**Robot vacuum cleaner and mop with lidar**

**Who and why**
- A household brand sells it through electronics chains to families with pets and mixed floors. They want daily dust and hair gone without supervision, and damp wiping on the same run.
- It is made for the brand under contract, 60,000 a year.

**What it must do**
- Map the home in the dark, clean hard floors and short carpet, and reach into corners.
- Suction 4,000 Pa with the inlet shut.
- Run 3.3 hours at the lowest suction. Peak power 50 W.
- Hold 300 ml of dust and 250 ml of water (0.35 kg together), both taken out for emptying in one action.
- Travel at 0.25 m/s or more and cross 18 mm door sills.
- Stop at stairs, and notice when low furniture catches it.
- Shine ultraviolet light on the floor, and stop it when the robot is lifted.

**Limits**
- Body no wider than 390 mm (flexible bristles excepted) and no higher than 110 mm.
- No more than 4 kg empty.
- Any laser is class 1 to IEC 60825-1.

**What it must fit**
- The brand's present dock: 24 V DC, 1.2 A, two contacts 72 mm apart and 71 mm above the floor, with a 38 kHz infrared beacon.
- A cloth plate, designed separately, that will clip under the water supply.

**Care**
- The main brush comes out without tools. The battery can be changed with a screwdriver.

**Cost**
- €85 ex works, for a shelf price near €300.

**Maker**
- A contract maker of small appliances with its own toolroom, plastics moulding, board line and assembly hall. Local suppliers do turning, die casting, stamping, extrusion, rubber, springs, sintering, foam and plating. Motors, cells and sensors come from catalogues.

---

## What the floor asks of the robot

I budget 3.5 kg empty. With 0.35 kg of dust and water that is 3.85 kg, or 38 N. On carpet I assume a drag of 0.15 of the weight, brushes included: 0.15 × 38 = 5.7 N at the tyres. The other cases are:

- landing on one wheel, 38 N at rest; the blow on top is still to be worked out
- a bump at cruising speed
- a sill that lifts the belly off the floor
- a full drawer at the rear, which unloads the front caster

## Fitting everything under 110 mm

| Question | Taken | Weighed | Why it loses |
|---|---|---|---|
| Dust and water | One drawer at the rear, water below, dust above | Box lifted out of the top | The tank must reach the floor cloth, so a top box needs a hole through deck and belly alike |
| Lidar | On the centre, 98 mm high | At the rear, over the drawer | Drawer 66 mm and lidar 40 mm make 106 mm before any deck between them, and the lidar would swing round on every turn |
| Wheel reduction | Three spur stages, 61:1 | Worm at the same ratio | At 45% efficiency the two wheels pull 5.2 N, under the 5.7 N needed |
| | | Two spur stages | With equal stages the last gear needs 94 teeth, 56 mm across, and leaves its case under 5 mm of ground clearance |

The body is 350 mm across. The drawer is 195 mm wide and has about 150 cm² of plan, so 250 ml fits in the 23 mm between the tank's floor and the dust box, even with the pump's dry bay and the latch taken out. The lidar stands over the wheel axis, so a turn on the spot leaves its centre still. The roller lies behind that axis, the battery and main board ahead of it, and the fan to the left of the drawer.

## Keeping the caster down

The full drawer pulls at about 120 mm behind the axle: 3.4 N × 120 / 125 takes 3.3 N off the caster. Five steel plates over the caster, 0.32 kg together, put 3.3 N back. The 4 kg limit leaves room for them, and blanked plate is cheap mass.

## Wheels that grip and drop

Each 70 mm wheel sits on a swing arm that is also its gearbox. A brushed 370 motor gives 3.3 mN m lasting: × 61.3 × 0.9³ = 0.15 N m, or 4.2 N at the tyre and 8.4 N for both. At 5,000 rpm the robot runs at 0.30 m/s.

At the 0.45 N m peak the last mesh carries 0.45 / 0.0144 = 31 N. Over 5.5 mm of face, with a form factor of 0.3, that is about 31 MPa, against some 40 MPa at which moist PA6 yields; tooth life is to be tested. The tyre's mid-plane lies 1.5 mm from the middle of the inner axle bush, so the overhang is small.

The spring pulls 11.4 N at 42.5 mm from the pivot, against 52 mm to the tyre: 9.3 N, about 10 N with the arm's own weight. The robot lays an estimated 12 N on each wheel, so at rest 2 N hold each arm on its upper stop. A forward pull takes 24 / 52 of itself off that, so above 4.3 N the arm drops and the body rises: the spring must be weaker or the pivot lower. Off the stop, the wheel falls up to 26 mm. In the last 8 mm the arm presses a switch that cuts the wheel and brush motors and the ultraviolet strip. A magnet in the arm and a Hall sensor on its housing put out the strip alone after 3 mm.

## From floor to exhaust

The roller turns at 10,000 / 8 = 1,250 rpm. Its motor gives 9.5 mN m × 8 × 0.9³ = 0.055 N m against the 0.05 N m I allow. Housing, motor and roller float together, 5.5 mm up and 1.6 mm down, so that the bristles don't dig into carpet. A silicone bellows with four pleats keeps the throat tight while they move.

Air passes a mesh, foam and a pleated filter before it reaches the fan. The 50 mm impeller at 28,500 rpm has a tip speed of 75 m/s. 4,000 Pa then needs 0.6 of ρu², which is reasonable for a centrifugal wheel. The air leaves through a foam wall and 54 holes of 2.6 mm.

The side brush sweeps up to 155 mm and reaches some 50 mm past the body.

## Bumps, sills, stairs and low sofas

The bumper slides 4 mm against two sprung levers, which meet its curved wall 33° off the front: 2 × 1.9 N × 28 / 28.8 × cos 33° = 3.1 N. Each lever lets a pressed switch go. At 0.3 m/s the loaded robot carries 0.17 J, and the springs absorb about 0.01 J. The stops between its lower strip and the chassis must take the rest; their strength isn't calculated yet. The bumper's wall, which meets the furniture, is PC-ABS.

Its lower edge carries a 37° ramp from 21.1 mm down to 15.8 mm, which meets an 18 mm sill and lifts the nose. The front cliff sensors look down 27 mm ahead of the trailing caster's contact, which leaves 0.09 s at cruising speed. The lidar's cage slides back 0.9 mm and frees two switches when furniture catches it.

## Materials and processes at 60,000 a year

| Pieces | Material | Process | What it asks |
|---|---|---|---|
| Chassis, covers, gearboxes, housings | ABS | Injection moulding | 0.6° draft, walls of 2 to 3.5 mm, slides for side holes |
| Bumper, turret cage, lidar frame | PC-ABS | Injection moulding | Toughness in thin posts |
| Drawer, tank, lid | Smoked PC | Injection moulding; drawer and tank welded | Visible levels, a welding lip |
| Gears | Acetal, PA6 | Injection moulding | Even sections, pin gates |
| Tyre, side brush | TPE | Moulded over ABS | Ridges and lugs that key it |
| Bellows, fill plug | Silicone | Compression moulding | The bellows must strip off its core |
| Gaskets, foam filter, pads | Foam | Die cutting | Flat outlines |
| Axle, caster stem | Steel | Cold heading | Simple steps; the stem's groove is turned afterwards |
| Dock contacts, trim plates | Brass, galvanised steel | Stamping | One thickness each |

The €85 aim decides the drives: brushed motors with moulded gears, not brushless wheel motors. Both wheels and the roller share one motor pinion and one first gear, so three gearboxes need one tool for each.

## Bought parts and leads

I buy the motors, blower, side gearmotor, pump, class 1 ranging module, contactless rotary link, sensors, magnets and an eight-cell pack of 14.4 V, 5 Ah. Plugs lie along the edges of the main board. Leads have slack at the arms and at the floating roller. The bumper has one plug behind a loop long enough to take it off. The antenna is glued to the chassis, so the shell lifts off without it.

## Building it and getting back in

1. Cliff sensors, trim plates, side gearmotor and wheel arms go into the chassis.
2. Duct, fan, main board, lidar, roller module and drawer follow.
3. The shell is screwed on from below, then the bumper and its strip.
4. Battery and bottom cover close the underside. Roller, guard, caster and side brush come last, then the top plates.

Two finger latches free the roller guard. For the battery, the owner unscrews the side brush and then the eight cover screws.

## Check against the brief

| Target | Verdict |
|---|---|
| 390 mm wide, 110 mm high | Met: 350 mm, or 362 mm over the side brush's rubber arms, and 98 mm high |
| 4 kg | Met on estimate: the pieces add up to about 3.3 kg, inside the 3.5 kg budget; to be weighed |
| 0.25 m/s | Met: 0.30 m/s |
| 4,000 Pa | To be tested: the blower alone is rated at just that, so leaks would call for a stronger one |
| 3.3 h | To be tested: 72 Wh allows 21.8 W |
| 50 W peak | To be tested: the ratings of the drives and the pump alone add up to 49 W, so the controller must throttle the fan when the roller labours |
| 300 ml dust, 250 ml water | To be measured: estimates are 350 and 254 ml, so the water has little margin |
| Both taken out in one action | Met: one finger presses the latch and pulls the drawer |
| 18 mm sill | Not shown: grip is short on an upright edge; the treads must change, then be tested |
| Stairs, caught turret, mapping, corners, carpet | To be tested |
| Ultraviolet off when lifted | To be tested: the strip is set to go out after 3 mm of either wheel's drop, at 5 mT; by 5 mm the field is down to 2 mT |
| Class 1 laser | Met by the bought module |
| Dock | Met: contacts 72 mm apart, 71 mm up; input laid out for 24 V, 1.2 A; beacon receivers fitted |
| Cloth plate | Two seats in the tank's underside; fit to be tested |
| Roller without tools, battery with a screwdriver | Met |
| €85 | Not costed, which must be done before release. Brushed motors, shared gears and thread-forming screws serve it |

Weak spots that stay open:

- With a wheel fully down, the spring leaves only about 5 N on its tyre, and its motor is cut. An 18 mm sill lifts the belly 8 mm, which already costs grip. Grip, not torque, limits the climb: an upright edge of that height asks for a friction of tan 61° = 1.8, beyond plain rubber. Even at a friction of 1 the wheel would have to be 123 mm across, too high for the body, so the treads must hook the edge.
- The exhaust holes give at most 287 mm², under half of the fan's 616 mm² inlet, and may cost flow. The shell needs more or wider holes.

## Ultraviolet light under a raised robot

The lift switch stays silent for the first 18 mm of wheel drop. With that switch alone, the strip would shine out under the body until then, where a child on the floor can look into it. It has to go off within the first 5 mm of either wheel's drop, when the belly is 15 mm up.

So each arm carries a neodymium magnet, 3 × 3 × 1 mm, in the pad that meets its upper stop, and a linear Hall sensor is glued to the wheel housing above it. On the stop, the magnet lies 2.8 mm under the sensor's middle. When the wheel drops 5 mm, the magnet sinks 5.1 mm and moves 3.2 mm back. At a remanence of 1.2 T that makes about 36 mT on the stop, 5 mT after 3 mm of drop and 2 mT after 5 mm.

Below 5 mT on either side the controller puts out the strip alone, with the belly 13 mm up; the wheels and brushes run on, so that a sill doesn't stop the robot. A reading outside the sensor's range, as from a broken lead, puts it out too. Since only an estimated 2 N holds each arm on its upper stop, a hard pull can put the strip out. With the spring or pivot changed, a run on carpet must show that driving doesn't.

Lifted by the nose alone, the robot keeps both arms on their stops until its tail meets the floor, with the nose about 12 mm up. The wheels drop 3 mm only when the belly is some 17 mm up at the strip. The cliff sensors must put the strip out sooner, at a height still to be set and tested.

design.py (build123d, millimetres) builds the pieces and their assembly, and ends with product, the parts list, where each made piece names the folder of its shop programs. Its other words: bodies: what moves as one, the first standing still; joins: how the copies of a body hold; joints: a tree, each at 0 in the pose drawn; after: joints that move first; stops: copies that meet at the end of a range; couples: gears, screws, belts and cables; followers: pushed along until they touch; rolls: how it runs on the floor; springs: their two ends; cables: drawn only; order: each copy with the way it comes from, and how far; show: about six seconds of the product at work; along: threaded on before the wire is fixed; bends: pressed aside as the other moves; limbs: a latch, tab or flap that bends as part of its piece; yearly: how many are made in a year; spec: the ratings, loads, sizes and flows of such a product; drives: what moves each axis; tools: tool points with their payload. Part 1 of 5:

FILE: design.py
"""Round lidar vacuum and mop robot. The front is -y, the robot's left +x; the origin lies on the floor under the turret."""
import math

from build123d import *


# ---------------------------------------------------------------- sizes
DRAFT = 0.6
LEAN = math.tan(math.radians(DRAFT))
WALL = 2
TIGHT, LAND = 0.02, 2.5           # a press fit's interference, a side, and its length
SIDES = (1, -1)
CUT = Mode.SUBTRACT


def ring_spot(r, angle):
    """A place at radius r, so many degrees from the front toward the left."""
    return r * math.sin(math.radians(angle)), -r * math.cos(math.radians(angle))


def polar(r, angle, about=(0, 0)):
    return about[0] + r * math.cos(math.radians(angle)), about[1] + r * math.sin(math.radians(angle))


def both(*spots):
    """Each place on the left and on the right."""
    return [(side * x, y) for x, y in spots for side in SIDES]


# Thread-forming screws: pilot, clearance hole, counterbore, boss radius
PILOT, CLEAR, HEAD_ROOM, BOSS = 2.3, 3.2, 6.4, 3.2
PILOT_S, CLEAR_S, HEAD_ROOM_S, BOSS_S = 1.75, 2.5, 4.7, 2.4

# Body
OVERALL_R, HEIGHT = 175, 98
SKIN_R, SKIN_IN = 173.3, 170.8    # outer wall at its lower edge
BELLY, BELLY_IN = 10, 12.5
PLATE, PLATE_TOP = 18.5, 22       # chassis plate
FRAME, RIB = 3.5, 2               # the chassis's walls and ribs
DECK, DECK_TOP, TOP = 73, 75.5, 78
FRONT_R, REAR_R = 162.4, 169.8    # chassis outline
BUMPER_END, SHELL_START = 8, 16
SHELL_BOTTOM = 18.8
RIM_OUT = [(172.7, 73.5), (170.8, 77.2), (169.8, 77.4), (167.5, 75.9), (164.3, 74.8), (158, 74.8)]
RIM_IN = [(164.8, 72.9), (169, 74.5), (170.2, 72.6)]
SHELF, SHELF_TOP, SHELF_R = 70.6, 72.8, 153.5     # ledge under the bumper's flange
TOP_PLATE_R, PANEL_R, TURRET_HOLE_R = 160, 68, 39
PLATE_PEGS = [(0, 140), (-90, -100), (110, -80)]
PANEL_CLIPS, PANEL_CLIP_R, PANEL_CATCH = (0, 90, 180, 270), 65, 67.8
VENT_D, VENT_ANGLES, VENT_LEVELS = 2.6, [108.3 + 2.4 * k for k in range(9)], [29 + 7 * k for k in range(6)]
SHELL_POSTS, SHELL_SEAT = both((92, -117.5), (82, -34), (108, 123)), 62
COVER_SCREWS, COVER_SEAT = both((70, -122), (70, -42), (125, 48.5), (121.5, 103.5)), 15.5
CONTACT_ANGLES, CONTACT_W, CONTACT_T, CONTACT_Z, CONTACT_SCREW_R = (168, 192), 14, 0.46, 68.5, 166
REAR_EYE_ANGLES, REAR_EYE, REAR_EYE_R, REAR_EYE_Z = (158, 202), (10, 4.8), 172.6, 69.3    # receivers that guide the robot backward on to its dock

# Bumper
BUMPER_BOTTOM, BUMPER_TRAVEL = 21.5, 4    # a 20 mm sill passes under the bumper and meets the ramp of its strip
RIB_Z, RIB_H, RIB_ANGLE = 29, 5, 69
FRONT_WINDOW, FRONT_WINDOW_Z = (42, 15), 56.5
SIDE_WINDOW, SIDE_WINDOW_Z, SIDE_WINDOW_ANGLE = (16, 33), 46, 78.5
PANE_BACK = 168.4
STRIP_BOTTOM, STRIP_TAB_TOP, STRIP_IN, STRIP_SEAT, STRIP_BOSS_TOP, RAMP = 15.8, 18, 166.9, 19.6, 30.5, math.tan(math.radians(37))
STRIP_SCREWS = both(*(ring_spot(169.2, a) for a in (10, 37.5, 55, 86)))
GUIDE_PEGS = both((84, -136))
LEVER_PIVOT, LEVER_TIP, LEVER_Z, LEVER_H = (52, -133), ring_spot(168.2, 33), 26, 6
BUMP_SPRING_X, BUMP_SPRING_Y, BUMP_SPRING_D = 80, (-136.5, -122), 5
BUMP_SWITCH = (53.65, -120)       # its face and the line of its plunger
SWITCH, SWITCH_PLUNGER, SWITCH_TRAVEL, SWITCH_OFFSET = (12.8, 5.8, 6.5), 0.15, 0.75, 1.95    # subminiature microswitch; its plunger stands 0.9 proud when free
SWITCH_HOLES, SWITCH_HOLE_Z, SWITCH_TAGS = [SWITCH_OFFSET + end * 6.5 / 2 for end in SIDES], 5, 3.5
SWITCH_SCREWS, SWITCH_PEGS = (both((BUMP_SWITCH[0] + SWITCH_HOLE_Z, BUMP_SWITCH[1] + hole)) for hole in SWITCH_HOLES)

# Underside
CLIFF_ANGLES, CLIFF_R, CLIFF_BODY, CLIFF_Z = (17, -17, 63, -63), 159, (16, 8.4), 17.3
CLIFF_PANE, CHIN_R, CHIN_Z, CHIN_TOP = (30, 154.2, 164.5), 165.2, 16.6, 17.8
UV_Y, UV_SLOT, UV_PANE, UV_PANE_Z = -49, (122, 12), (126, 15, 1.5), 11.2
UV_BOARD, UV_BOARD_Z, UV_SCREW_X, UV_LEDS = (120, 12), 17.5, 56, (-48, -16, 16, 48)
CASTER_Y, CASTER_WELL_R = -134, 24.3
CASTER_CEILING, CASTER_BOSS_TOP, CASTER_GROOVE = 36, 44, (50.7, 52.9)
TRIM, TRIM_PLATES, TRIM_T, TRIM_SCREWS = (-31, 31, -155, -109), 5, 3.04, both((22.5, -116.5))    # keeps 2.5 N on the caster when tank and dust box are full
CASTER_TRAIL, CASTER_R, CASTER_W = 9, 13.5, 24
BRUSH_AT, BRUSH_SWEEP, BRUSH_TURN, BRUSH_DROOP, BRUSH_ARM_Z, BRUSH_ARM_R = (-107, -102), 155, -84, 10, 10.5, 39
BRUSH_MOTOR_AT, BRUSH_EARS, BRUSH_EAR_Z = (-94, -87), [(-84, -106), (-119, -82), (-94, -67)], 27
BATTERY, BATTERY_Y, BATTERY_CEILING, BATTERY_END = (133, 37, 37), -84, 51.5, 15    # 4S2P of 18650 cells
SPEAKER_AT, SPEAKER_R = (-131, 75), 14
EXHAUST_X, BAFFLE_Y, SILENCER_Y = 130, 36, (50, 56)    # the fan blows into a closed corner, which the air leaves through a foam wall and the vents

# Gears: module and teeth
FINE, COARSE, PINION_TEETH, SHIFT, BACKLASH = 0.5, 0.6, 12, 0.3, 0.12
FIRST_TEETH, SECOND_TEETH, FINAL_TEETH, IDLER_TEETH, ROLLER_TEETH = 48, 46, 48, 38, 24
GEAR_LOW, GEAR_MID, GEAR_UP, GEAR_HIGH = 2.25, 7.75, 8.25, 12.25    # levels in a gearbox, from its inner face
FIRST_LOW = 4.75
BOX_SEAM, BOX_W = 6, 14.5
GEAR_PIN, PIN_TOP, SHORT_PIN, LONG_PIN = 2, 14, 12, 16


def centres(module, a, b):
    return module * (a + b) / 2


# Drive wheels. An arm's own x is the robot's y, its y is up, its z outward; its origin is the axle.
WHEEL_R, TYRE_W, TRACK, TREADS, RIM_R = 35, 19, 239, 22, 28
ARM_X = TRACK / 2 + TYRE_W / 2 + 1
ARM_PIVOT, PIVOT_PIN_FROM, ARM_HORN, ARM_DROP, TRAIN_ANGLE = (-52, -11), -3.8, (-54, 31.5), 28, 165
ARM_SECOND = polar(centres(COARSE, PINION_TEETH, FINAL_TEETH), TRAIN_ANGLE)
ARM_FIRST = polar(centres(COARSE, PINION_TEETH, SECOND_TEETH), TRAIN_ANGLE, ARM_SECOND)
ARM_MOTOR = polar(centres(FINE, PINION_TEETH, FIRST_TEETH), TRAIN_ANGLE, ARM_FIRST)
ARM_MOTOR_SCREWS = [polar(8.5, TRAIN_ANGLE + a, ARM_MOTOR) for a in (90, -90)]
ARM_SCREWS, ARM_PAD = [(-30.5, -9.5), (-3.5, 19.5), (-54, -1.5)], 25.5
WHEEL_RATIO = FIRST_TEETH * SECOND_TEETH * FINAL_TEETH / PINION_TEETH ** 3
AXLE_D, AXLE_SQUARE, AXLE_TIP, BUSH_D, BUSH_L, AXLE_BOSS = 6, 6.4, 5, 9, 4, -11
HOUSING_FOOT, EAR_T, HOUSING_EARS = 26, 3.5, [(153.5, 4), (140, 27), (112.5, 46.5)]
SPRING_X, SPRING_D, SPRING_POST, SPRING_PEG_R = 135.8, 7, (19.5, 69), 1.8
DROP_SWITCH, DROP_LEVER_PIN, DROP_LEVER_SWING = (149.55, -29.45), (-3.85, -0.5), 18    # the arm's horn presses its lever in the last 8 mm of the wheel's drop
DROP_SCREW = DROP_SWITCH[0] - SWITCH_HOLES[1], DROP_SWITCH[1] + SWITCH_HOLE_Z
LIFT_MAGNET, LIFT_MAGNET_AT, LIFT_SENSOR = (3, 3, 1), (11.5, 24.3), (3, 4, 1.5)    # the magnet's place is outward in the arm and above the axle; the sensor feels it through the housing's ceiling

# Roller. Its gearbox's own x is forward, its y up, its z outward to the right; its origin is the roller's axis.
ROLLER_Y, ROLLER_R, CORE_R, CORE_X, ROLLER_TWIST = 36.5, 19, 10, (-83, 88), 80
ROLLER_MID = sum(CORE_X) / 2
TUNNEL_R, TUNNEL_X, FRAME_Z = 20.2, (-87.6, 92), 8
GEARBOX_X = -90
FLOAT_PIVOT, FLOAT_DROP, FLOAT_LIFT, FLOAT_STUB_R = (45, 2.2), 2, 7, 2.5
FLOAT_Y, FLOAT_Z = ROLLER_Y - FLOAT_PIVOT[0], ROLLER_R + FLOAT_PIVOT[1]
BOX_IDLER, BOX_MOTOR = polar(centres(COARSE, IDLER_TEETH, ROLLER_TEETH), 62), polar(40, 33)


def bearing_to(a, b):
    return math.degrees(math.atan2(b[1] - a[1], b[0] - a[0]))


FIRST_CENTRES = centres(FINE, PINION_TEETH, FIRST_TEETH)    # as far as from the cluster to the idler
BOX_FIRST = polar(FIRST_CENTRES, bearing_to(BOX_IDLER, BOX_MOTOR) - math.degrees(math.acos(math.dist(BOX_IDLER, BOX_MOTOR) / 2 / FIRST_CENTRES)), BOX_IDLER)
BOX_MOTOR_SCREWS = [polar(8, bearing_to(BOX_FIRST, BOX_MOTOR) + a, BOX_MOTOR) for a in (90, -90)]
BOX_SCREWS, BOX_EARS = [(37.5, 3), (-9.5, 8.5), (19, 29.5)], [(-11, 24), (-26, -3)]
ROLLER_RATIO = FIRST_TEETH * ROLLER_TEETH / PINION_TEETH ** 2
SOCKET, IDLE_CAP, IDLE_X = 6, 12, 94.4
GUARD_X, GUARD_Y, GUARD_Z, MOUTH_X, MOUTH_Y = 105, (14, 74), 4.5, (-86, 92), (19.5, 54.5)
GUARD_WIRES, WIRE_D, WIRE_Y, WIRE_Z, GUARD_LATCH_X, GUARD_LATCH_Y = (-27, 32), 1.5, (17, 60), 6.3, (32, 50), (64, 76.5)
GUARD_HOOKS, HOOK_W, GUARD_PIVOT, GUARD_SWING, GUARD_PEGS = (-60, 3, 66), 10, (16.2, 10), 14, [(99, 66), (-72, 67)]
BAY_X, BAY_FRONT, BAY_STEP, BAY_REAR, BAY_CEILING = 106.2, -17, 57.6, 81.4, 46.8
THROAT_X, THROAT_Z, THROAT, THROAT_WALL, HOOD_W, CLAMP_X, CLAMP_FOOT = -3, 47.7, (68, 11), (66.9, 69.1), 56, 32, 2.3

# Bin and tank
BIN_X, BIN_FRONT, BIN_NOSE, BIN_R, BIN_CHEEK = 97.5, 84, 72, 170.4, (-48, 61)    # the dust box reaches forward beside the throat
BIN_SEAM, BIN_STEP, BIN_FLOOR, BIN_RIM, LID_Z, BIN_TOP = 17, 18.2, 35, 63, 64, 66
LID_HINGE, LID_KNUCKLE_R, LID_PIN, LID_OPEN = (-99.4, LID_Z), 2, (1.5, 12), 100
LID_LUGS, LID_KNUCKLES, LID_PINS = [(65, 71), (127, 133)], [(71.2, 85), (110, 126.8)], (65, 121)
LID_CLIP, LID_CLIP_W, LID_CATCH, LID_FOOT = (97.35, 126.3), 14, 50, 42
BIN_WALL, BIN_TRAVEL, FASCIA_X = 2.5, 110, 112
BIN_GUIDE_X = -97.3               # foot of the right rail, against which the slanted gasket pushes the bin
DUST_FLOOR = 1.5                  # between dust and water
LATCH_W, LATCH_Y, LATCH_TRAVEL, LATCH_PAD, LATCH_SPRING_Z = 28, 156, 3.5, (24, 42, 46.5), (16, 42)
LATCH_BACK, LATCH_CATCH, LATCH_CHEEK, LATCH_FOOT, GRIP_TOP = 169.4, 169.2, 11, 30, 61
LATCH_MID = (LATCH_Y + LATCH_BACK) / 2
LATCH_RIBS = (10.5, 12.5)         # upright ribs on the latch and in its way, which keep it from leaning
LATCH_COVER, LATCH_COVER_Z, LATCH_COVER_SCREWS = [(-44, 139), (44, 139), (36, 180), (-36, 180)], 14.6, both((33, 157))
TANK_SCREWS, PUMP_SCREWS, PUMP_INLET, PUMP_OUTLET, PUMP_Z = both((91, 111)), [(65.5, 128.3), (83, 116)], (74.5, 121), (82, 96), 14
DRIP_HOLES, INTAKES, SUMP_Y, FEED_Y = [(-70, 107), (0, 107), (70, 107)], both((53, 130)), 91, 100
NIPPLE_R = 1.5                    # on the pump and on the tank, for a silicone hose 2 x 3
PUMP_BAY = [(66, 80), (100, 80), (100, 123.5), (60, 134.5)]    # the dry bay, close round the pump
FILLER_AT, FILLER_R, FILLER_TOP, PUMP_PLUG = (-85.5, 97.5), 7.4, 54, (72, 22, 12, 5)    # the plug's x, z, width and height
MOP_SEAT, FILM_T, FILM_SINK, FILM_HALF = (95.7, 100, 118, 134), 0.5, 0.6, 4.6
CLIPS = [(99, 18, 2.2), (55, 20, 3.4), (78, 18, 3.8), (-72, 28, 2.2)]    # forks that hold the leads: place and gap
PUMP_LEAD_HOLE = (76, 68)

# Fan. The duct's own x points from the bin's outlet to the fan
FAN_AT, FAN_R, FAN_Z, FAN_TURN, FAN_INLET_R, IMPELLER_R = (113, 80), 30, 49.8, -30, 14, 25
FAN_EARS = [polar(34.5, 215, FAN_AT), COVER_SCREWS[4], polar(34.5, 80, FAN_AT)]
DUCT_Z, DUCT_TOP, DUCT_MOUTH, DUCT_W, DUCT_EARS = 37.5, 48.8, -31.45, 50, [(25.6, 5.6), (-4.2, 25.3)]
DUCT_REST = (94, 96, 63, 79)      # a rib of the chassis that carries the duct opposite its two ears
OUTLET_FACE = -33.5
FAN_PLACE = Pos(*FAN_AT) * Rot(0, 0, FAN_TURN)
GASKET_T, MOUTH_GASKET_T, INLET_GASKET_T = 1.5, 3, 3.5    # foam, squeezed by a quarter to a third

# Lidar
CAGE_R, CAGE_IN, CAGE_BAND, CAGE_SILL, CAGE_FOOT, CAP_R, CAP_T = 35.9, 33.8, 89.5, 79, 69, 34, 0.61
CAGE_SCREWS = both(ring_spot(43, 65), ring_spot(43, 115))
SILL_R, CAGE_TRAVEL, CAGE_PIN_R, CAGE_PIN_TOP = 38, 0.9, 2.3, 71.2    # low furniture pushes the cage back, which lets two switches go
CAGE_TAB, TURRET_SWITCH, TURRET_SPRING_X, TURRET_SPRING_Z = (36.7, 42.1, -4.06, -1.94), (38, -4.15), 39.4, 62.6
TURRET_SPRING_Y = -2, -2 + BUMP_SPRING_Y[1] - BUMP_SPRING_Y[0]
TURRET_SWITCH_SCREWS, TURRET_SWITCH_PEGS = (both((TURRET_SWITCH[0] + hole, TURRET_SWITCH[1] - SWITCH_HOLE_Z)) for hole in SWITCH_HOLES)
LIDAR_Z, LIDAR_FRONT_POSTS, LIDAR_REAR_POSTS, LIDAR_MOTOR_AT = 58, both((27, -36)), both((44, 26)), (0, -48)
LIDAR_MOTOR_SCREWS = both((8, LIDAR_MOTOR_AT[1]))
LIDAR_BEARING_Z, ROTOR_TOP, BELT_Z, BELT_D, ROTOR_R, PULLEY_R = 64, 73.4, 66.5, 1.8, 29.2, 4.1
HOOD_R, HOOD_TOP, HEAD_TURN, LENS_X, LENS_Z, LENS_R = 31, 92.6, 63, 15.5, 86, 5.3
HOOD_SCREWS, OPTICS_SCREWS, OPTICS_EAR_Z, TACHO_R = both(polar(22, 30)), both((14, 0)), 79, 22.6
KEYS, KEY_R, KEY_TRAVEL = [ring_spot(52, a) for a in (147, 180, 213)], 7.5, 0.3
KEY_BOARD, KEY_BOARD_Z, KEY_PLUG_Y, KEY_BOARD_SCREWS = (-35, 35, 39, 61), 66, 55, both(ring_spot(60, 165.5))

# Main board
BOARD_T, BOARD_Z = 1.6, 59
BOARD_OUTLINE = [(-80, -65), (-80, -115), (-50, -142), (50, -142), (80, -115), (80, -65)]
ANTENNA, ANTENNA_AT = (40, 8, 0.8), (78, -8)
BOARD_LOW_POSTS, BOARD_TALL_POSTS = both((58, -90)) + [(8, -72)], both((36, -130))
PLUGS = {"left wheel": (80, -76), "left harness": (80, -93.5), "battery": (80, -108), "right wheel": (-80, -76), "right harness": (-80, -93.5), "side brush": (-80, -108),
         "roller": (-62, -65), "speaker": (-50, -65), "keys": (-38.5, -65), "lidar": (-23.5, -65), "rear": (-9, -65), "ultraviolet": (22, -65), "fan": (35, -65), "charge": (49, -65),
         "pump": (60.5, -65), "bumper": (0, -142)}


# ---------------------------------------------------------------- sketches and features
def disc(r, *spots):
    with BuildSketch() as sketch:
        with Locations(*(spots or [(0, 0)])):
            Circle(r)
    return sketch.sketch


def poly(points, r=0):
    turns_left = sum(a[0] * b[1] - b[0] * a[1] for a, b in zip(points, [*points[1:], points[0]])) > 0
    with BuildSketch() as sketch:
        Polygon(*(points if turns_left else points[::-1]), align=None)
        if r:
            fillet(sketch.vertices(), r)
    return sketch.sketch


def rect(x0, x1, y0, y1, r=0):
    return poly([(x0, y0), (x1, y0), (x1, y1), (x0, y1)], r)


def pad(w, h, at=(0, 0), r=0):
    return rect(at[0] - w / 2, at[0] + w / 2, at[1] - h / 2, at[1] + h / 2, r)


def slot(w, h, at=(0, 0)):
    with BuildSketch() as sketch:
        with Locations(at):
            SlotOverall(max(w, h), min(w, h), rotation=90 * (h > w))
    return sketch.sketch


def hull(*circles):
    """The outline of a taut band round circles, each (centre, radius)."""
    order = []
    for step in range(1440):
        way = polar(1, step / 4)
        outermost = max(circles, key=lambda c: c[0][0] * way[0] + c[0][1] * way[1] + c[1])
        if outermost not in order[-1:]:
            order.append(outermost)
    order = order[:-1] if order[0] == order[-1] else order
    pairs = list(zip(order, [*order[1:], order[0]]))
    normals = [bearing_to(a, b) - math.degrees(math.acos((ra - rb) / math.dist(a, b))) for (a, ra), (b, rb) in pairs]
    with BuildSketch() as sketch:
        with BuildLine():
            for k, ((a, ra), (b, rb)) in enumerate(pairs):
                start, end = normals[k - 1], normals[k]
                ThreePointArc(polar(ra, start, a), polar(ra, start + (end - start) % 360 / 2, a), polar(ra, end, a))
                Line(polar(ra, end, a), polar(rb, end, b))
        make_face()
    return sketch.sketch


def mirrored(sketch):
    """A sketch and its twin on the other side."""
    return sketch + sketch.mirror(Plane.YZ)


def rounded(sketch, r):
    with BuildSketch() as result:
        add(sketch)
        fillet(result.vertices(), r)
    return result.sketch


def inset(sketch, by):
    with BuildSketch() as result:
        add(sketch)
        offset(amount=-by, kind=Kind.INTERSECTION)
    return result.sketch


def tapered(sketch, z0, z1, draft=DRAFT, on=Plane.XY):
    """A sketch drawn out from z0 to z1 over a plane; it narrows toward z1 by the draft."""
    way, solids = (0, 0, math.copysign(1, z1 - z0)), []
    for face in sketch.faces():
        solid = extrude(Pos(0, 0, z0) * face, abs(z1 - z0), dir=way, mode=Mode.PRIVATE).solid()
        if draft:
            flanks = [f for f in solid.faces() if abs(f.normal_at().Z) < 0.5]
            solid = solid.draft(flanks, Plane((0, 0, z0), z_dir=way), draft)
        solids.append(on.location * solid)
    return Part(solids)


def spun(profile, at=(0, 0)):
    """A profile of (radius, z) revolved about an upright axis."""
    return Pos(*at) * revolve(Plane.XZ * poly(profile), Axis.Z, mode=Mode.PRIVATE)


def prism(sketch, z0, z1, mode=Mode.ADD, draft=DRAFT, on=Plane.XY):
    add(tapered(sketch, z0, z1, draft, on), mode=mode)


def slab(sketch, z0, z1, mode=Mode.ADD, on=Plane.XY):
    prism(sketch, z0, z1, mode, 0, on)


def turned(profile, *spots, mode=Mode.ADD):
    add([spun(profile, at) for at in spots or [(0, 0)]], mode=mode)


def holes(d, spots, z0, z1, on=Plane.XY):
    slab(disc(d / 2, *spots), z0, z1, CUT, on)


def pilots(d, spots, mouth, floor):
    """Drafted holes for thread-forming screws, d at half their depth."""
    prism(disc(d / 2 + abs(mouth - floor) / 2 * LEAN, *spots), mouth, floor, CUT)


def seat(d, mouth, floor, at=(0, 0)):
    """The bore of a press fit: a lead-in, then a land."""
    r, way = d / 2 - TIGHT, math.copysign(1, mouth - floor)
    turned([(0, floor), (r, floor), (r, floor + way * LAND), (r + 0.25, mouth), (0, mouth)], at, mode=CUT)


def teeth(count, module, shift):
    """An involute spur gear, 20 degrees, with a tooth on +x."""
    alpha = math.radians(20)
    pitch = module * count / 2
    base, root, tip = pitch * math.cos(alpha), pitch + module * (shift - 1.25), pitch + module * (shift + 1)
    thick = module * (math.pi / 2 + 2 * shift * math.tan(alpha)) - BACKLASH / 2
    foot = max(base, root)

    def flank(r, hand, middle=0):
        angle = math.acos(base / max(r, base))
        return polar(r, middle + hand * math.degrees(thick / 2 / pitch + math.tan(alpha) - alpha - math.tan(angle) + angle))

    with BuildLine() as tooth:
        for hand in SIDES:
            ThreePointArc(*(flank(r, hand) for r in (foot, (foot + tip) / 2, tip)))
            if root < foot - 0.05:
                Line(flank(root, hand), flank(foot, hand))
        floor = root if root < foot - 0.05 else foot
        Line(flank(tip, -1), flank(tip, 1))
        Line(flank(floor, 1), flank(floor, -1, 360 / count))
    with BuildSketch() as sketch:
        make_face([swung(360 * k / count) * edge for k in range(count) for edge in tooth.edges()])
    return sketch.sketch


def meshing(at, count, turn, other_at, other_count):
    """The turn at which a gear meshes with one that stands at its own turn."""
    line = bearing_to(at, other_at)
    return line + 180 - (180 - (line - turn) * count) / other_count


def mirror_of(part, about):
    with BuildPart() as twin:
        add(part)
        mirror(about=about, mode=Mode.REPLACE)
    return twin.part


def swung(angle):
    return Rot(0, 0, angle)


ACROSS = Plane.YZ                 # sketches in (y, z), drawn out along +x
AHEAD = Plane.XZ                  # sketches in (x, z), drawn out toward the front


def facing(angle):
    """Like AHEAD, so many degrees round toward the left."""
    return Plane(swung(angle) * AHEAD.location)


# ---------------------------------------------------------------- shell, top and bumper
def behind(y):
    return rect(-200, 200, y, 200)


def shell_openings():
    """What is cut from the shell's lower edge: the bin's mouth, the ways of levers and sensors, the contacts' seats."""
    mouth = tapered(rect(-FASCIA_X - 1, FASCIA_X + 1, 100, 190), 10, BIN_TOP + 0.6)
    levers = [swung(side * 32) * tapered(rect(-12, 12, -166, -155), 10, LEVER_Z + 5) for side in SIDES]
    ways = [(0, 22, 69), *((side * SIDE_WINDOW_ANGLE, 15, 56) for side in SIDES), *((a, 9.5, 34) for a in CLIFF_ANGLES)]
    sensors = [swung(a) * tapered(rect(-half, half, -166, -155), 10, z) for a, half, z in ways]
    sensors += [swung(a) * tapered(pad(REAR_EYE[0] + 0.3, 10, (0, -171)), 60, REAR_EYE_Z + REAR_EYE[1] / 2) for a in REAR_EYE_ANGLES]
    seats = [swung(a) * tapered(rect(-CONTACT_W / 2 - 0.3, CONTACT_W / 2 + 0.3, -176, -160), 60, CONTACT_Z) for a in CONTACT_ANGLES]
    return [mouth, *levers, *sensors, *seats]


def vent_holes(side):
    spots = [(ring_spot(SKIN_R, a)[1], z) for a in VENT_ANGLES for z in VENT_LEVELS]
    return tapered(disc(VENT_D / 2, *spots), side * 132, side * 176, 0, ACROSS)


def shell_front(grow=0):
    """The inner wall behind the bumper, solid."""
    return spun([(0, PLATE_TOP), (FRONT_R + grow, PLATE_TOP), (FRONT_R - 0.55 + grow, SHELF_TOP + grow), (SHELF_R + grow, SHELF_TOP + grow),
                 (SHELF_R - 0.1 + grow, DECK_TOP + grow), (0, DECK_TOP + grow)])


def make_upper_shell():
    with BuildPart() as shell:
        turned([(0, SHELL_BOTTOM), (SKIN_R, SHELL_BOTTOM), *RIM_OUT, (157.9, DECK_TOP), (0, DECK_TOP)])
        prism(behind(SHELL_START), SHELL_BOTTOM, TOP, Mode.INTERSECT)
        add(shell_front())
        rear_room = spun([(0, 10), (SKIN_IN + 0.1, 10), *RIM_IN[::-1], (158, 72.8), (156, DECK), (0, DECK)])
        add(rear_room & tapered(behind(SHELL_START + 2.1), SHELL_BOTTOM - 1, TOP), mode=CUT)
        turned([(0, 10), (FRONT_R - 2.1, 10), (FRONT_R - 2.8, SHELF), (SHELF_R - 2.4, SHELF), (SHELF_R - 2.5, DECK), (0, DECK)], mode=CUT)
        for opening in shell_openings():
            add(opening, mode=CUT)
        # Screw bosses, ribs that keep the bin down, and catches for the bin's latch and the centre panel
        prism(disc(BOSS + 0.1, *SHELL_POSTS), DECK + 0.5, SHELL_SEAT)
        prism(disc(BOSS_S + 0.1, *KEY_BOARD_SCREWS), DECK + 0.5, KEY_BOARD_Z + BOARD_T)
        contact_screws = [ring_spot(CONTACT_SCREW_R, a) for a in CONTACT_ANGLES]
        prism(disc(BOSS_S + 0.1, *contact_screws), 74.6, CONTACT_Z)
        prism(mirrored(rect(59.3, 60.7, BIN_NOSE + 4, 150) + rect(79.3, 80.7, 100, 140)) + rect(-0.7, 0.7, BIN_NOSE + 2, 94), DECK + 0.5, BIN_TOP + 0.3)
        prism(mirrored(rect(LATCH_CHEEK - 0.5, LATCH_W / 2 + 0.5, LATCH_CATCH - 0.08, 171.3)), 74.8, BIN_TOP + 0.6)
        over_fan = rect(EXHAUST_X - 0.8, EXHAUST_X + 0.8, SILENCER_Y[0], 110) & disc(SKIN_IN)    # shuts the exhaust's corner
        prism(over_fan, DECK + 1.6, FAN_Z + 19.8)
        prism(over_fan - disc(20.4, FAN_AT), DECK + 1.6, FAN_Z + 17.8)
        prism(rect(EXHAUST_X - 1, EXHAUST_X + 1, 105.5, 115) & disc(SKIN_IN + 0.5), DECK + 0.5, FAN_Z)
        prism(Sketch([swung(a) * rect(PANEL_CLIP_R + 0.05, PANEL_CLIP_R + 1.9, -4, 4) for a in PANEL_CLIPS]), DECK, PANEL_CATCH)
        holes(PILOT, SHELL_POSTS, SHELL_SEAT, SHELL_SEAT + 9)
        holes(PILOT_S, KEY_BOARD_SCREWS, KEY_BOARD_Z, DECK + 0.5)
        holes(PILOT_S, contact_screws, CONTACT_Z, 73.8)
        slab(disc(TURRET_HOLE_R + 1) + lidar_plan(1), 70, TOP, CUT)    # the lidar lifts out here
        holes(2 * KEY_R + 3.4, KEYS, 70, TOP)
        slab(Sketch([Pos(*spot) * swung(bearing_to((0, 0), spot)) * slot(5.4, 3.3) for spot in PLATE_PEGS]), 70, TOP, CUT)
        slab(Sketch([swung(a) * rect(PANEL_CLIP_R - 3.2, PANEL_CLIP_R + 0.05, -3.3, 3.3) for a in PANEL_CLIPS]), DECK, TOP, CUT)
        add([vent_holes(side) for side in SIDES], mode=CUT)
    return shell.part


def make_top_plate():
    with BuildPart() as plate:
        turned([(PANEL_R + 0.4, DECK_TOP), (TOP_PLATE_R, DECK_TOP), (TOP_PLATE_R, TOP - 0.5), (TOP_PLATE_R - 0.5, TOP), (PANEL_R + 0.7, TOP), (PANEL_R + 0.4, TOP - 0.3)])
        prism(disc(1.5, *PLATE_PEGS), DECK_TOP, DECK + 0.3, draft=3)
    return plate.part


def make_centre_panel():
    with BuildPart() as panel:
        turned([(TURRET_HOLE_R, DECK_TOP), (PANEL_R, DECK_TOP), (PANEL_R, TOP - 0.3), (PANEL_R - 0.3, TOP), (TURRET_HOLE_R + 0.4, TOP), (TURRET_HOLE_R, TOP - 0.4)])
        # Four legs whose barbs let go when the panel is prised up
        r, z = PANEL_CLIP_R, PANEL_CATCH
        leg = poly([(r - 1.4, DECK_TOP), (r - 1.25, z - 2.6), (r - 0.3, z - 2.6), (r + 0.6, z - 0.9), (r + 0.6, z - 0.5), (r - 0.05, z + 0.1), (r, DECK_TOP)])
        clip = tapered(leg, -4, 4, 0, AHEAD) & tapered(rect(r - 3, r + 3, -3, 3), DECK_TOP, z - 3)
        add([swung(a) * clip for a in PANEL_CLIPS])
        holes(2 * KEY_R + 0.4, KEYS, DECK, TOP)
    return panel.part


KEY_STEM, STEM_R = KEY_BOARD_Z + BOARD_T + 5, 1.75    # the stem of a 6 x 6 x 5 tact switch
KEY_FLANGE = DECK_TOP - 0.3       # with play under the centre panel, so that no switch is held down


def make_key():
    with BuildPart() as key:
        turned([(0, TOP - 1.6), (1.1, TOP - 1.6), (1.2, KEY_STEM), (STEM_R + 0.1, KEY_STEM), (STEM_R + 0.1, KEY_STEM - 1), (2.95, KEY_STEM - 1), (3.05, TOP - 1.6),
                (KEY_R - 1.3, TOP - 1.6), (KEY_R - 1.2, KEY_FLANGE - 1.1), (KEY_R + 1, KEY_FLANGE - 1.1),
                (KEY_R + 1, KEY_FLANGE), (KEY_R - 0.05, KEY_FLANGE), (KEY_R - 0.1, TOP - 0.3), (KEY_R - 0.4, TOP), (0, TOP)])
    return key.part


def make_charging_contact():
    face, top, r = -SKIN_R + 0.5, 73.3, CONTACT_T
    with BuildPart() as contact:
        with BuildSketch(ACROSS):
            with BuildLine():
                middle = face - CONTACT_T / 2, CONTACT_Z - CONTACT_T / 2
                FilletPolyline((middle[0], top), middle, (-CONTACT_SCREW_R + 3.5, middle[1]), radius=r + CONTACT_T / 2)
            trace(line_width=CONTACT_T)
        extrude(amount=CONTACT_W / 2, both=True)
        holes(CLEAR_S, [(0, -CONTACT_SCREW_R)], 60, 70)
    return contact.part


def bumper_end():
    """All that lies behind the bumper's ends."""
    return tapered(behind(BUMPER_END - 0.6), BUMPER_BOTTOM - 8, TOP)


def bumper_windows():
    """Each window's direction, and its opening with a bevelled edge."""
    shapes = ((0, FRONT_WINDOW, FRONT_WINDOW_Z), (SIDE_WINDOW_ANGLE, SIDE_WINDOW, SIDE_WINDOW_Z), (-SIDE_WINDOW_ANGLE, SIDE_WINDOW, SIDE_WINDOW_Z))
    return [(a, tapered(slot(w + 2.4, h + 2.4, (0, z)), 176, 168.8, 12, facing(a))) for a, (w, h), z in shapes]


def make_bumper():
    low, high = RIB_Z - RIB_H / 2, RIB_Z + RIB_H / 2
    with BuildPart() as bumper:
        turned([(SKIN_IN, BUMPER_BOTTOM), (SKIN_R - 0.3, BUMPER_BOTTOM), (SKIN_R - 0.1, BUMPER_BOTTOM + 0.6), (SKIN_R, RIB_Z), *RIM_OUT, (158, 72.9), *RIM_IN])
        add(bumper_end(), mode=CUT)
        rib = spun([(172, low - 0.4), (OVERALL_R - 0.5, low), (OVERALL_R, low + 0.6), (OVERALL_R, high - 0.6), (OVERALL_R - 0.5, high), (172, high + 0.4)])
        tip, root = ring_spot(176, RIB_ANGLE - 0.8), ring_spot(172, RIB_ANGLE + 0.6)
        add(rib & tapered(poly([root, tip, (200, -200), (-200, -200), (-tip[0], tip[1]), (-root[0], root[1])]), low - 1, high + 1, 0))
        prism(disc(BOSS_S + 0.1, *STRIP_SCREWS), STRIP_BOSS_TOP, BUMPER_BOTTOM)
        prism(disc(BOSS_S + 0.1, *STRIP_SCREWS), 74.7, RIM_IN[-1][1])              # flats over the bosses, for the slides that form them
        pilots(PILOT_S, STRIP_SCREWS, BUMPER_BOTTOM, STRIP_BOSS_TOP - 1.5)
        add([opening for _, opening in bumper_windows()], mode=CUT)
    return bumper.part


def strip_tabs(play=0):
    """They lie under the chassis and keep the bumper down; with play, the room in which they slide."""
    x, y = GUIDE_PEGS[0]
    tabs = [pad(10 + 2 * play, 19, (x, y - 4), 2), swung(82) * rect(-7 - play, 7 + play, -168, -159, 2)]
    return mirrored(Sketch() + tabs + ([Pos(0, BUMPER_TRAVEL + play) * tab for tab in tabs] if play else []))


def cliff_ways():
    """Notches in the strip, into which the cliff sensors' windows come when the bumper is pushed."""
    ways = Pos(0, -BUMPER_TRAVEL) * Sketch([swung(a) * pad(CLIFF_PANE[0] + 2.4, 30, (math.copysign(1, a), -CLIFF_R)) for a in CLIFF_ANGLES])
    return tapered(ways & (disc(CLIFF_PANE[2] + 0.3, (0, -BUMPER_TRAVEL)) + disc(STRIP_IN + 0.3)), BUMPER_BOTTOM, STRIP_BOTTOM, -DRAFT)


def make_bumper_strip():
    lip = SKIN_R - 0.3, BUMPER_BOTTOM - 0.4
    ramp = [(lip[0] - (lip[1] - STRIP_BOTTOM) / RAMP, STRIP_BOTTOM), lip, (lip[0], BUMPER_BOTTOM)]
    with BuildPart() as strip:
        turned([*ramp, (STRIP_IN + 0.1, BUMPER_BOTTOM), (STRIP_IN, STRIP_TAB_TOP), (CHIN_R + 0.6, STRIP_TAB_TOP), (CHIN_R + 0.6, STRIP_BOTTOM)])
        add((tapered(strip_tabs(), STRIP_TAB_TOP, STRIP_BOTTOM) + tapered(disc(3.1, *STRIP_SCREWS), STRIP_BOTTOM + 1.2, BUMPER_BOTTOM))
            & spun([(0, STRIP_BOTTOM), *ramp, (0, BUMPER_BOTTOM)]))
        slab(behind(BUMPER_END - 0.8), STRIP_BOTTOM, BUMPER_BOTTOM, CUT)
        add(cliff_ways(), mode=CUT)
        for x, y in GUIDE_PEGS:
            slab(slot(4.4, 4.6 + BUMPER_TRAVEL, (x, y - BUMPER_TRAVEL / 2 - 0.3)), STRIP_BOTTOM, BUMPER_BOTTOM, CUT)
        turned([(0, STRIP_BOTTOM), (2.25, STRIP_BOTTOM), (2.2, STRIP_SEAT), (2.1, STRIP_SEAT), (1.4, STRIP_SEAT + 0.7), (1.4, BUMPER_BOTTOM), (0, BUMPER_BOTTOM)], *STRIP_SCREWS, mode=CUT)
    return strip.part


def window_pane(size, z):
    """A dark pane that is bonded behind the bumper's wall, with a flat seat for its sensor."""
    w, h = size
    inner_wall = [(SKIN_IN, BUMPER_BOTTOM), RIM_IN[-1]]
    with BuildPart() as pane:
        turned([(169.2, BUMPER_BOTTOM), *inner_wall, (168.9, RIM_IN[-1][1])])
        slab(slot(w + 5, h + 5, (0, z)), 160, 180, Mode.INTERSECT, AHEAD)
        add(tapered(slot(w - 0.6, h - 0.6, (0, z)), 168, 180, 0, AHEAD) & tapered(disc(171.7) - disc(169.8), 20, 72, 0))
        slab(pad(12, 12, (0, z), 1), PANE_BACK, 170, on=AHEAD)
    return pane.part


def make_front_window():
    return window_pane(FRONT_WINDOW, FRONT_WINDOW_Z)


def make_side_window():
    return window_pane(SIDE_WINDOW, SIDE_WINDOW_Z)


def make_left_bump_lever():
    x, y = LEVER_PIVOT
    low, high = LEVER_Z - LEVER_H / 2, LEVER_Z + LEVER_H / 2
    plan = (hull((LEVER_PIVOT, 1.6), (LEVER_TIP, 1.5)) + disc(4.8, LEVER_PIVOT) + disc(2.45, LEVER_TIP)
            + rect(x - 1.5, x + 1.5, y, BUMP_SWITCH[1] + 2.5) + rect(BUMP_SPRING_X - 3, BUMP_SPRING_X + 3, BUMP_SPRING_Y[0] - 2.6, BUMP_SPRING_Y[0]))
    with BuildPart() as lever:
        prism(plan, LEVER_Z, high)
        prism(plan, LEVER_Z, low)
        prism(disc(1.7, (BUMP_SPRING_X, LEVER_Z)), -BUMP_SPRING_Y[0] + 0.5, -BUMP_SPRING_Y[0] - 3, draft=5, on=AHEAD)
        holes(5.9, [LEVER_PIVOT], low, high)
    return lever.part


def make_right_bump_lever():
    return mirror_of(make_left_bump_lever(), Plane.YZ)


# ---------------------------------------------------------------- underside
def bin_notch(grow=0):
    return rect(-BIN_X - 0.6 - grow, BIN_X + 0.6 + grow, BIN_FRONT - 0.9 - grow, 190)


def cover_profile(lift=0):
    """The underside of the bottom cover, from its flat middle out over the chamfer."""
    return [(0, BELLY + lift), (146 - lift / 10, BELLY + lift), (167.6 - lift / 2, 14.5 + lift * 0.9)]


DISH = [(0, 13.6), (16, 13.6), (41, BELLY)]


def brush_dish():
    return spun([(0, BELLY - 1), *DISH, (DISH[-1][0], BELLY - 1)], BRUSH_AT)


def uv_bevel():
    return tapered(pad(UV_SLOT[0] + 1.2, UV_SLOT[1] + 1.2, (0, UV_Y), 1.6), BELLY, BELLY + 0.6, 45)


def before_chin(inner=0):
    """All that lies ahead of the chin, whose ramp carries on that of the pushed bumper's strip."""
    r, z = CHIN_R - inner, CHIN_TOP if inner else CHIN_Z
    chin = spun([(0, 5), (r - (z - 5) / RAMP, 5), (r, z), (r, 21), (0, 21)], (0, BUMPER_TRAVEL))
    return tapered(rect(-180, 180, -180, SHELL_START), 5, 21, 0) - chin


def make_bottom_cover():
    thick = BELLY_IN - BELLY
    with BuildPart() as cover:
        turned([*cover_profile(), (171, PLATE), (0, PLATE)])
        room = spun([(0, BELLY_IN), (145.8, BELLY_IN), (163, 15.6), (165.8, 15.6), (168.3, PLATE), (168.3, 20), (0, 20)])
        add(room - spun([(0, BELLY), *((r, z + 2) for r, z in DISH), DISH[-1]], BRUSH_AT) - before_chin(1.8), mode=CUT)
        add(brush_dish(), mode=CUT)
        slab(disc(170) - behind(SHELL_START), CHIN_TOP, 20, CUT)
        slab(strip_tabs(0.6) - disc(160, (0, BUMPER_TRAVEL)), 5, 20, CUT)
        # Screw bosses, rims round caster and bin, and rests for the floating roller that also back the webs beside the wheels
        pockets = mirrored(rect(116.8, 126.2, 92, 108, 1.5))
        prism(disc(HEAD_ROOM / 2 + 1.8, *COVER_SCREWS[:6]), BELLY + thick / 2, PLATE)
        rims = disc(CASTER_WELL_R + 1.8, (0, CASTER_Y)) + (bin_notch(2) & disc(169)) + inset(pockets, -1.8)
        rests, stop_y = mirrored(rect(106.1, 108.6, FLOAT_Y - 5, 43)), 10.4
        prism(rect(100, 105, stop_y - 2.4, stop_y), 11, PLATE - (stop_y - FLOAT_Y) * math.tan(math.radians(FLOAT_DROP)))
        slab(rect(-GUARD_X - 0.5, GEARBOX_X + 1, 6, GUARD_Y[0]), BELLY_IN - 1.1, BELLY_IN, CUT)
        add(tapered(rims + rests, 11, PLATE) - spun([(0, 5), *cover_profile(1), (170, PLATE), (175, PLATE), (175, 5)]))
        add(before_chin(), mode=CUT)
        ribs = [rect(-100, 100, y - 0.8, y + 0.8) for y in (-22, -61.5)] + [rect(-50, 50, -107.3, -105.7)]
        ribs += [mirrored(rect(x - 0.8, x + 0.8, y0, y1)) for x, y0, y1 in ((12, -22, -18), (45, -38, -22), (45, -138, -106), (90, -61, -22), (135, 28, 52))]
        for rib in ribs:
            prism(rib, BELLY + 1, PLATE - 0.1)
        wheel_opening = poly([(108.5, -42), (126, -42), (126, -54), (146, -54), (146, 18), (131, 18), (131, 39.5), (108.5, 39.5)], 1.5)
        guard_opening = rect(-GUARD_X - 0.8, GUARD_X + 0.8, GUARD_Y[0] - 1.2, GUARD_Y[1] + 2) + rect(-88, 88, 60, 80.3)
        for opening in (mirrored(wheel_opening), guard_opening, bin_notch(), disc(CASTER_WELL_R, (0, CASTER_Y)), disc(15, BRUSH_AT)):
            prism(opening, 8, 20, CUT, -DRAFT)
        w, r0, _ = CLIFF_PANE
        notch = poly([(side * x, -r) for side in SIDES for x, r in ((w / 2 + 0.2, r0 - 0.2), (w / 2 + 0.2, 159.5), (w / 2 + 6, 168))[::side]], 1)
        prism(Sketch([swung(a) * notch for a in CLIFF_ANGLES]), 8, 20, CUT, -DRAFT)
        seams = mirrored(poly([(126.2, 105.6), (133, 106.6), (135, 104.2), (135.4, 104.5), (133.2, 107.1), (126.2, 106.1)]))
        add(tapered(seams, 5, 20, 0) & spun([(0, 5), *cover_profile(0.4), (170, 5)]), mode=CUT)
        slab(Pos(*BRUSH_AT) * swung(bearing_to((0, BUMPER_TRAVEL), BRUSH_AT)) * rect(0, 25, -9, 9), 5, 20, CUT)
        slab(pad(*UV_SLOT, (0, UV_Y), 1), 5, 20, CUT)
        add(uv_bevel(), mode=CUT)
        slab(pad(UV_PANE[0] + 2, UV_PANE[1] + 2, (0, UV_Y), 1), UV_PANE_Z, BELLY_IN + 0.1, CUT)
        prism(disc(HEAD_ROOM / 2 + 0.1, *COVER_SCREWS[:6]) + pockets, 8, COVER_SEAT, CUT)
        holes(CLEAR, COVER_SCREWS, 8, 20)
    return cover.part


def cliff_body(grow=0):
    return pad(CLIFF_BODY[0] + 2 * grow, CLIFF_BODY[1] + 2 * grow, (0, -CLIFF_R), 1.6 + grow)


def make_cliff_window():
    w, r0, r1 = CLIFF_PANE
    with BuildPart() as window:
        slab(rect(-w / 2 + 0.2, w / 2 - 0.2, -170, -r0 - 0.2, 1) & disc(r1), CLIFF_Z, PLATE)
        prism(cliff_body(), CLIFF_Z, 30)
        prism(cliff_body(-1.14), 30, PLATE, CUT)
        slab(pad(1.2, CLIFF_BODY[1] - 2.6, (0, -CLIFF_R)), CLIFF_Z, PLATE, CUT)    # the sensor's rib parts the pane, so that no light crosses in it
    return window.part


def caster_pockets():
    """The roller's pocket, and a notch under each end of its axle."""
    half = CASTER_W / 2 + 0.6
    return [tapered(rect(-half, half, CASTER_TRAIL - CASTER_R - 0.8, 30, 1.5), 5, 28),
            tapered(mirrored(rect(half + 2.4, half + 6, CASTER_TRAIL - 2.2, CASTER_TRAIL + 2.2)), 5, CASTER_R - 1.5)]

def make_caster_swivel():
    """Its origin is the swivel's axis on the floor; the roller trails toward +y."""
    r, half = CASTER_WELL_R - 0.9, CASTER_W / 2 + 0.6
    with BuildPart() as swivel:
        turned([(0, 7), (16, 7), (20.5, 9), (r, 13), (r - 0.1, 20), (r - 1.9, 20), (r - 2, 13.6), (19.3, 10.6), (15.6, 9), (0, 9)])
        hood = rect(-half - 2.2, half + 2.2, CASTER_TRAIL - CASTER_R - 2.8, 30, 3) & disc(r - 0.3)
        add(tapered(hood, 8, 30) & spun([(0, 8), (16, 8), (20, 9.8), (r - 1, 13.3), (r, 14), (r, 31), (0, 31)]))
        prism(disc(5.2), 29, CASTER_CEILING - 0.1)
        add(caster_pockets(), mode=CUT)
        for x in (-8, 0, 8):
            slab(rect(x - 0.6, x + 0.6, -20, -7.5), 6, 7.5, CUT)
        holes(8.3, [(0, 0)], 27, 29)
        holes(5.2, [(0, 0)], 27, CASTER_CEILING)
        holes(3 - 2 * TIGHT, [(CASTER_TRAIL, CASTER_R)], -30, 30, ACROSS)
    return swivel.part


def make_caster_roller():
    half = CASTER_W / 2
    with BuildPart() as roller:
        with BuildSketch(Plane.XZ):
            with BuildLine():
                ThreePointArc((CASTER_R - 3, -half), (CASTER_R, 0), (CASTER_R - 3, half))
                Polyline((CASTER_R - 3, half), (1.6 + half * LEAN, half), (1.6, 0), (1.6 + half * LEAN, -half), (CASTER_R - 3, -half))
            make_face()
        revolve()
        for end in SIDES:
            prism(disc(CASTER_R - 4.3) - disc(3.6), end * half, end * 1.2, CUT, 1)
    return roller.part


def make_caster_stem():
    low, high = CASTER_GROOVE
    with BuildPart() as stem:
        turned([(0, 27.8), (4, 27.8), (4, 28.8), (2.5, 28.8), (2.5, low), (2, low), (2, high), (2.5, high), (2.5, high + 1.7), (2.1, high + 2.1), (0, high + 2.1)])
    return stem.part


def make_trim_plate():
    with BuildPart() as plate:
        slab(rect(*TRIM, 4), 0, TRIM_T)
        holes(12, [(0, CASTER_Y)], 0, TRIM_T)
        holes(3.4, TRIM_SCREWS, 0, TRIM_T)
    return plate.part


def arm_plane(k):
    """Square to the side brush's arm k, on its centre line."""
    return Plane((swung(120 * k) * Pos(0, 0, BRUSH_ARM_Z) * Rot(0, 90 + BRUSH_DROOP, 0)))


BRISTLE_ROOT, BRISTLE_R, BRISTLE_BEND, HUB_LUG = BRUSH_ARM_R - 8, 1.5, 4, (8, 6.8)


def brush_core():
    """The rigid middle of the side brush, with six lugs that key the rubber."""
    r, z = HUB_LUG
    lugs = Sketch([swung(60 * k + 30) * rect(4, r, -1.2, 1.2) for k in range(6)])
    return spun([(0, 5), (5.15, 5), (5.2, z), (5.1, 15), (0, 15)]) + tapered(lugs, z, z + 1.2)


def make_side_brush_hub():
    with BuildPart() as hub:
        add(brush_core())
        holes(HEAD_ROOM, [(0, 0)], 4, 7.6)
        holes(CLEAR, [(0, 0)], 4, 15)
        prism(pad(5.1, 5.1), 9.6, 15, CUT, -DRAFT)
    return hub.part


def make_side_brush():
    with BuildPart() as brush:
        turned([(0, 5), (5.5, 5), (10, 6.2), (13, 9), (12.9, 14), (11, 14), (10.9, 10.2), (9.8, 9.2), (0, 9.2)])
        add(brush_core(), mode=CUT)
        for k in range(3):
            prism(disc(2.9), 11.4, BRUSH_ARM_R, draft=0.8, on=arm_plane(k))
            holes(2 * BRISTLE_R, [(0, 0)], BRISTLE_ROOT, BRUSH_ARM_R + 1, arm_plane(k))
    return brush.part


def make_side_bristles(bend=BRISTLE_BEND):
    """A bundle of nylon filaments that fans out from its root, along z. It is moulded in straight; the floor bends its tip up."""
    length, half = BRUSH_SWEEP / 2 / math.cos(math.radians(BRUSH_DROOP)) - BRUSH_ARM_R - 1, 0.75
    with BuildSketch() as side_view:
        with BuildLine():
            for x in (-half, half):
                if bend:
                    ThreePointArc((x, 0), (x - 0.31 * bend, length / 2), (x - bend, length))
                else:
                    Line((x, 0), (x, length))
            Line((-half, 0), (half, 0))
            Line((-half - bend, length), (half - bend, length))
        make_face()
    fan = Sketch() + [Pos(0.35 * k, 0) * swung(-1.9 * k) * rect(-0.475, 0.475, -1, length + 1) for k in range(-2, 3)]
    with BuildPart() as bundle:
        slab(disc(BRISTLE_R), BRISTLE_ROOT, BRUSH_ARM_R + 1.5)
        add(Pos(0, 0, BRUSH_ARM_R + 1) * (tapered(side_view.sketch, -10, 10, 0, AHEAD) & tapered(fan, -10, 10, 0, ACROSS)))
    return bundle.part


def make_felt_seal():
    with BuildPart() as seal:
        slab(disc(9) - disc(4), 0, 2)
    return seal.part


# ---------------------------------------------------------------- chassis
STEP_TOP = BIN_FLOOR - 0.1
BAY_TOP = BAY_CEILING + 2.5
TRIM_Z = CASTER_CEILING + FRAME


def chassis_rooms(grow=0):
    """The rooms that open downward, each a plan and a ceiling: battery, caster, roller and its low rear part."""
    (w, d, _), slim = BATTERY, min(grow, WALL)
    return [(rect(-w / 2 - 2.3 - grow, w / 2 + BATTERY_END + grow, BATTERY_Y - d / 2 - 1.2 - slim, BATTERY_Y + d / 2 + 1.2 + grow, 2 + slim), BATTERY_CEILING + grow),
            (disc(CASTER_WELL_R + 0.3 + slim, (0, CASTER_Y)), CASTER_CEILING + grow),
            (rect(-BAY_X - slim, BAY_X + slim, BAY_FRONT - grow, BAY_STEP + slim), BAY_TOP if grow else BAY_CEILING),
            (rect(-BAY_X - slim, BAY_X + slim, BAY_FRONT - grow, BAY_REAR + slim), STEP_TOP - FRAME + grow)]


def chassis_ribs():
    """Ribs and bulkheads: a plan and a top for each."""
    def rib(x0, y0, x1, y1, t=RIB):
        return rect(x0 - t / 2, x1 + t / 2, y0 - t / 2, y1 + t / 2)

    paired = [((40, -62, 40, -19), 46), ((63, -62, 63, -19), 46), ((14, -62, 14, -19), 30), ((82, -30, 82, -19), 46), ((63, -34, 78, -34), 40), ((-14, -55, 63, -55), 36),
              ((14, -26, 63, -26), 40), ((36, -128, 36, -105), 50), ((86, -34, 106, -34), 27), ((82, -59, 82, -38), 27), ((82, -59, 123, -59), 30)]
    single = [((100, -110, 100, -65), 46), ((118, -100, 118, -65), 42), ((83, -78, 128, -78), 42), ((83, -96, 122, -96), 42), ((-137, 96, -104, 96), 44), ((-158, 55, -108, 55), 44),
              ((108, 70, EXHAUST_X, 70), 35), ((108, 82, EXHAUST_X, 82), 35), ((120, 55, 120, 97), 35)]
    x, deck = EXHAUST_X, DECK - 0.3
    bulkheads = [((-103.6, 83, -103.6, 131), 62), ((103.6, 116.5, 103.6, 131), 62)]
    exhaust = [((134.5, BAFFLE_Y, 164.2, BAFFLE_Y), deck), ((134.5, BAFFLE_Y, 134.5, 44), deck), ((x, 44, 134.5, 44), deck), ((x, 44, x, 48.4), deck), ((128, 46.2, x, 50.6), FAN_Z - 0.3),
               ((x, 48, x, 64.3), FAN_Z - 0.3), ((x, 64, x, 96), DUCT_Z - 0.3), ((x, 95.7, x, 107), FAN_Z - 0.3)]
    return ([(mirrored(rib(*run)), top) for run, top in paired] + [(rib(*run), top) for run, top in single] + [(rib(*run, 2.8), top) for run, top in bulkheads]
            + [(rib(*run, 2.4), top) for run, top in exhaust])


def wheel_well(grow=0):
    return poly([(108.5, -40), (129.8, -40), (129.8, -59.6), (144.9, -59.6), (144.9, -46), (147 + grow, -46), (147 + grow, 20 + grow),
                 (130.4 + grow, 20 + grow), (130.4 + grow, 40 + grow), (108.5, 40 + grow)])


def duct_posts():
    return [tuple((FAN_PLACE * Pos(*spot)).position)[:2] for spot in DUCT_EARS]


def round_throat(grow):
    return pad(THROAT[0] + 2 * grow, THROAT[1] + 2 * grow, r=2 + grow)


def throat(grow):
    return Pos(THROAT_X, THROAT_Z) * round_throat(grow)


def tall_posts():
    """Posts that are cored from below: places and height."""
    return [(BOARD_TALL_POSTS, BOARD_Z), (LIDAR_FRONT_POSTS, LIDAR_Z), (FAN_EARS[2:], FAN_Z), (duct_posts(), DUCT_Z)]


def float_notches():
    return tapered(mirrored(rect(BAY_X - 1, 109.5, FLOAT_Y - FLOAT_STUB_R - 0.2, FLOAT_Y + FLOAT_STUB_R + 0.2)), PLATE, FLOAT_Z + FLOAT_STUB_R + 0.15)


def pivot_holes(side, out_to=151):
    """The pin stops on a step, behind which a punch can push it out; the shell keeps it in."""
    at = ARM_PIVOT[0], WHEEL_R + ARM_PIVOT[1]
    return tapered(disc(2 - TIGHT, at), side * (ARM_X + PIVOT_PIN_FROM), side * out_to, 0, ACROSS) + tapered(disc(1.1, at), side * 123, side * ARM_X, 0, ACROSS)


def caster_bore():
    """It narrows to the lip that snaps into the stem's groove."""
    low, high = CASTER_GROOVE
    return spun([(0, CASTER_CEILING), (2.55, CASTER_CEILING), (2.55, low - 0.1), (2.1, high - 0.9), (2.1, high - 0.6), (0, high - 0.6)], (0, CASTER_Y))


def chassis_windows():
    """For the roller's drive and throat, the leads of battery, pump and ultraviolet strip, and the side brush's shaft."""
    drive = poly([(-BAY_X + 0.5, BAY_FRONT + 0.5), (-27, BAY_FRONT + 0.5), (-27, 21), (-78, 21), (-78, 55), (-BAY_X + 0.5, 55)], 1)
    step = STEP_TOP - FRAME - 1
    hood = rounded(rect(THROAT_X - 36, THROAT_X + 36, 27.3, 50) + rect(THROAT_X - 41.5, THROAT_X + 41.5, 38, THROAT_WALL[0] - 0.4), 1)
    windows = [(drive, BAY_CEILING - 1, BAY_TOP + 1), (hood, step, BAY_TOP + 1),
               (rect(70, 86, BATTERY_Y - 14, BATTERY_Y + 14, 2), BATTERY_CEILING - 0.5, BOARD_Z), (disc(2.4, PUMP_LEAD_HOLE), step, STEP_TOP + 1),
               (rect(-6, 6, UV_Y + 8, UV_Y + 20, 2) + disc(4.5, BRUSH_AT), PLATE, PLATE_TOP + 1)]
    return [window for plan, z0, z1 in windows for window in tapered(plan, z0, z1, -DRAFT).solids()]


def throat_hole(reach=1):
    return tapered(throat(BELLOWS_SLEEVE - 0.15), -THROAT_WALL[0] + 0.4, -THROAT_WALL[1] - reach, 0, AHEAD)


def pump_plug_hole(reach=0):
    return tapered(pad(*PUMP_PLUG[2:], PUMP_PLUG[:2]), -BAY_REAR + 1, -BIN_FRONT - reach, 0, AHEAD)
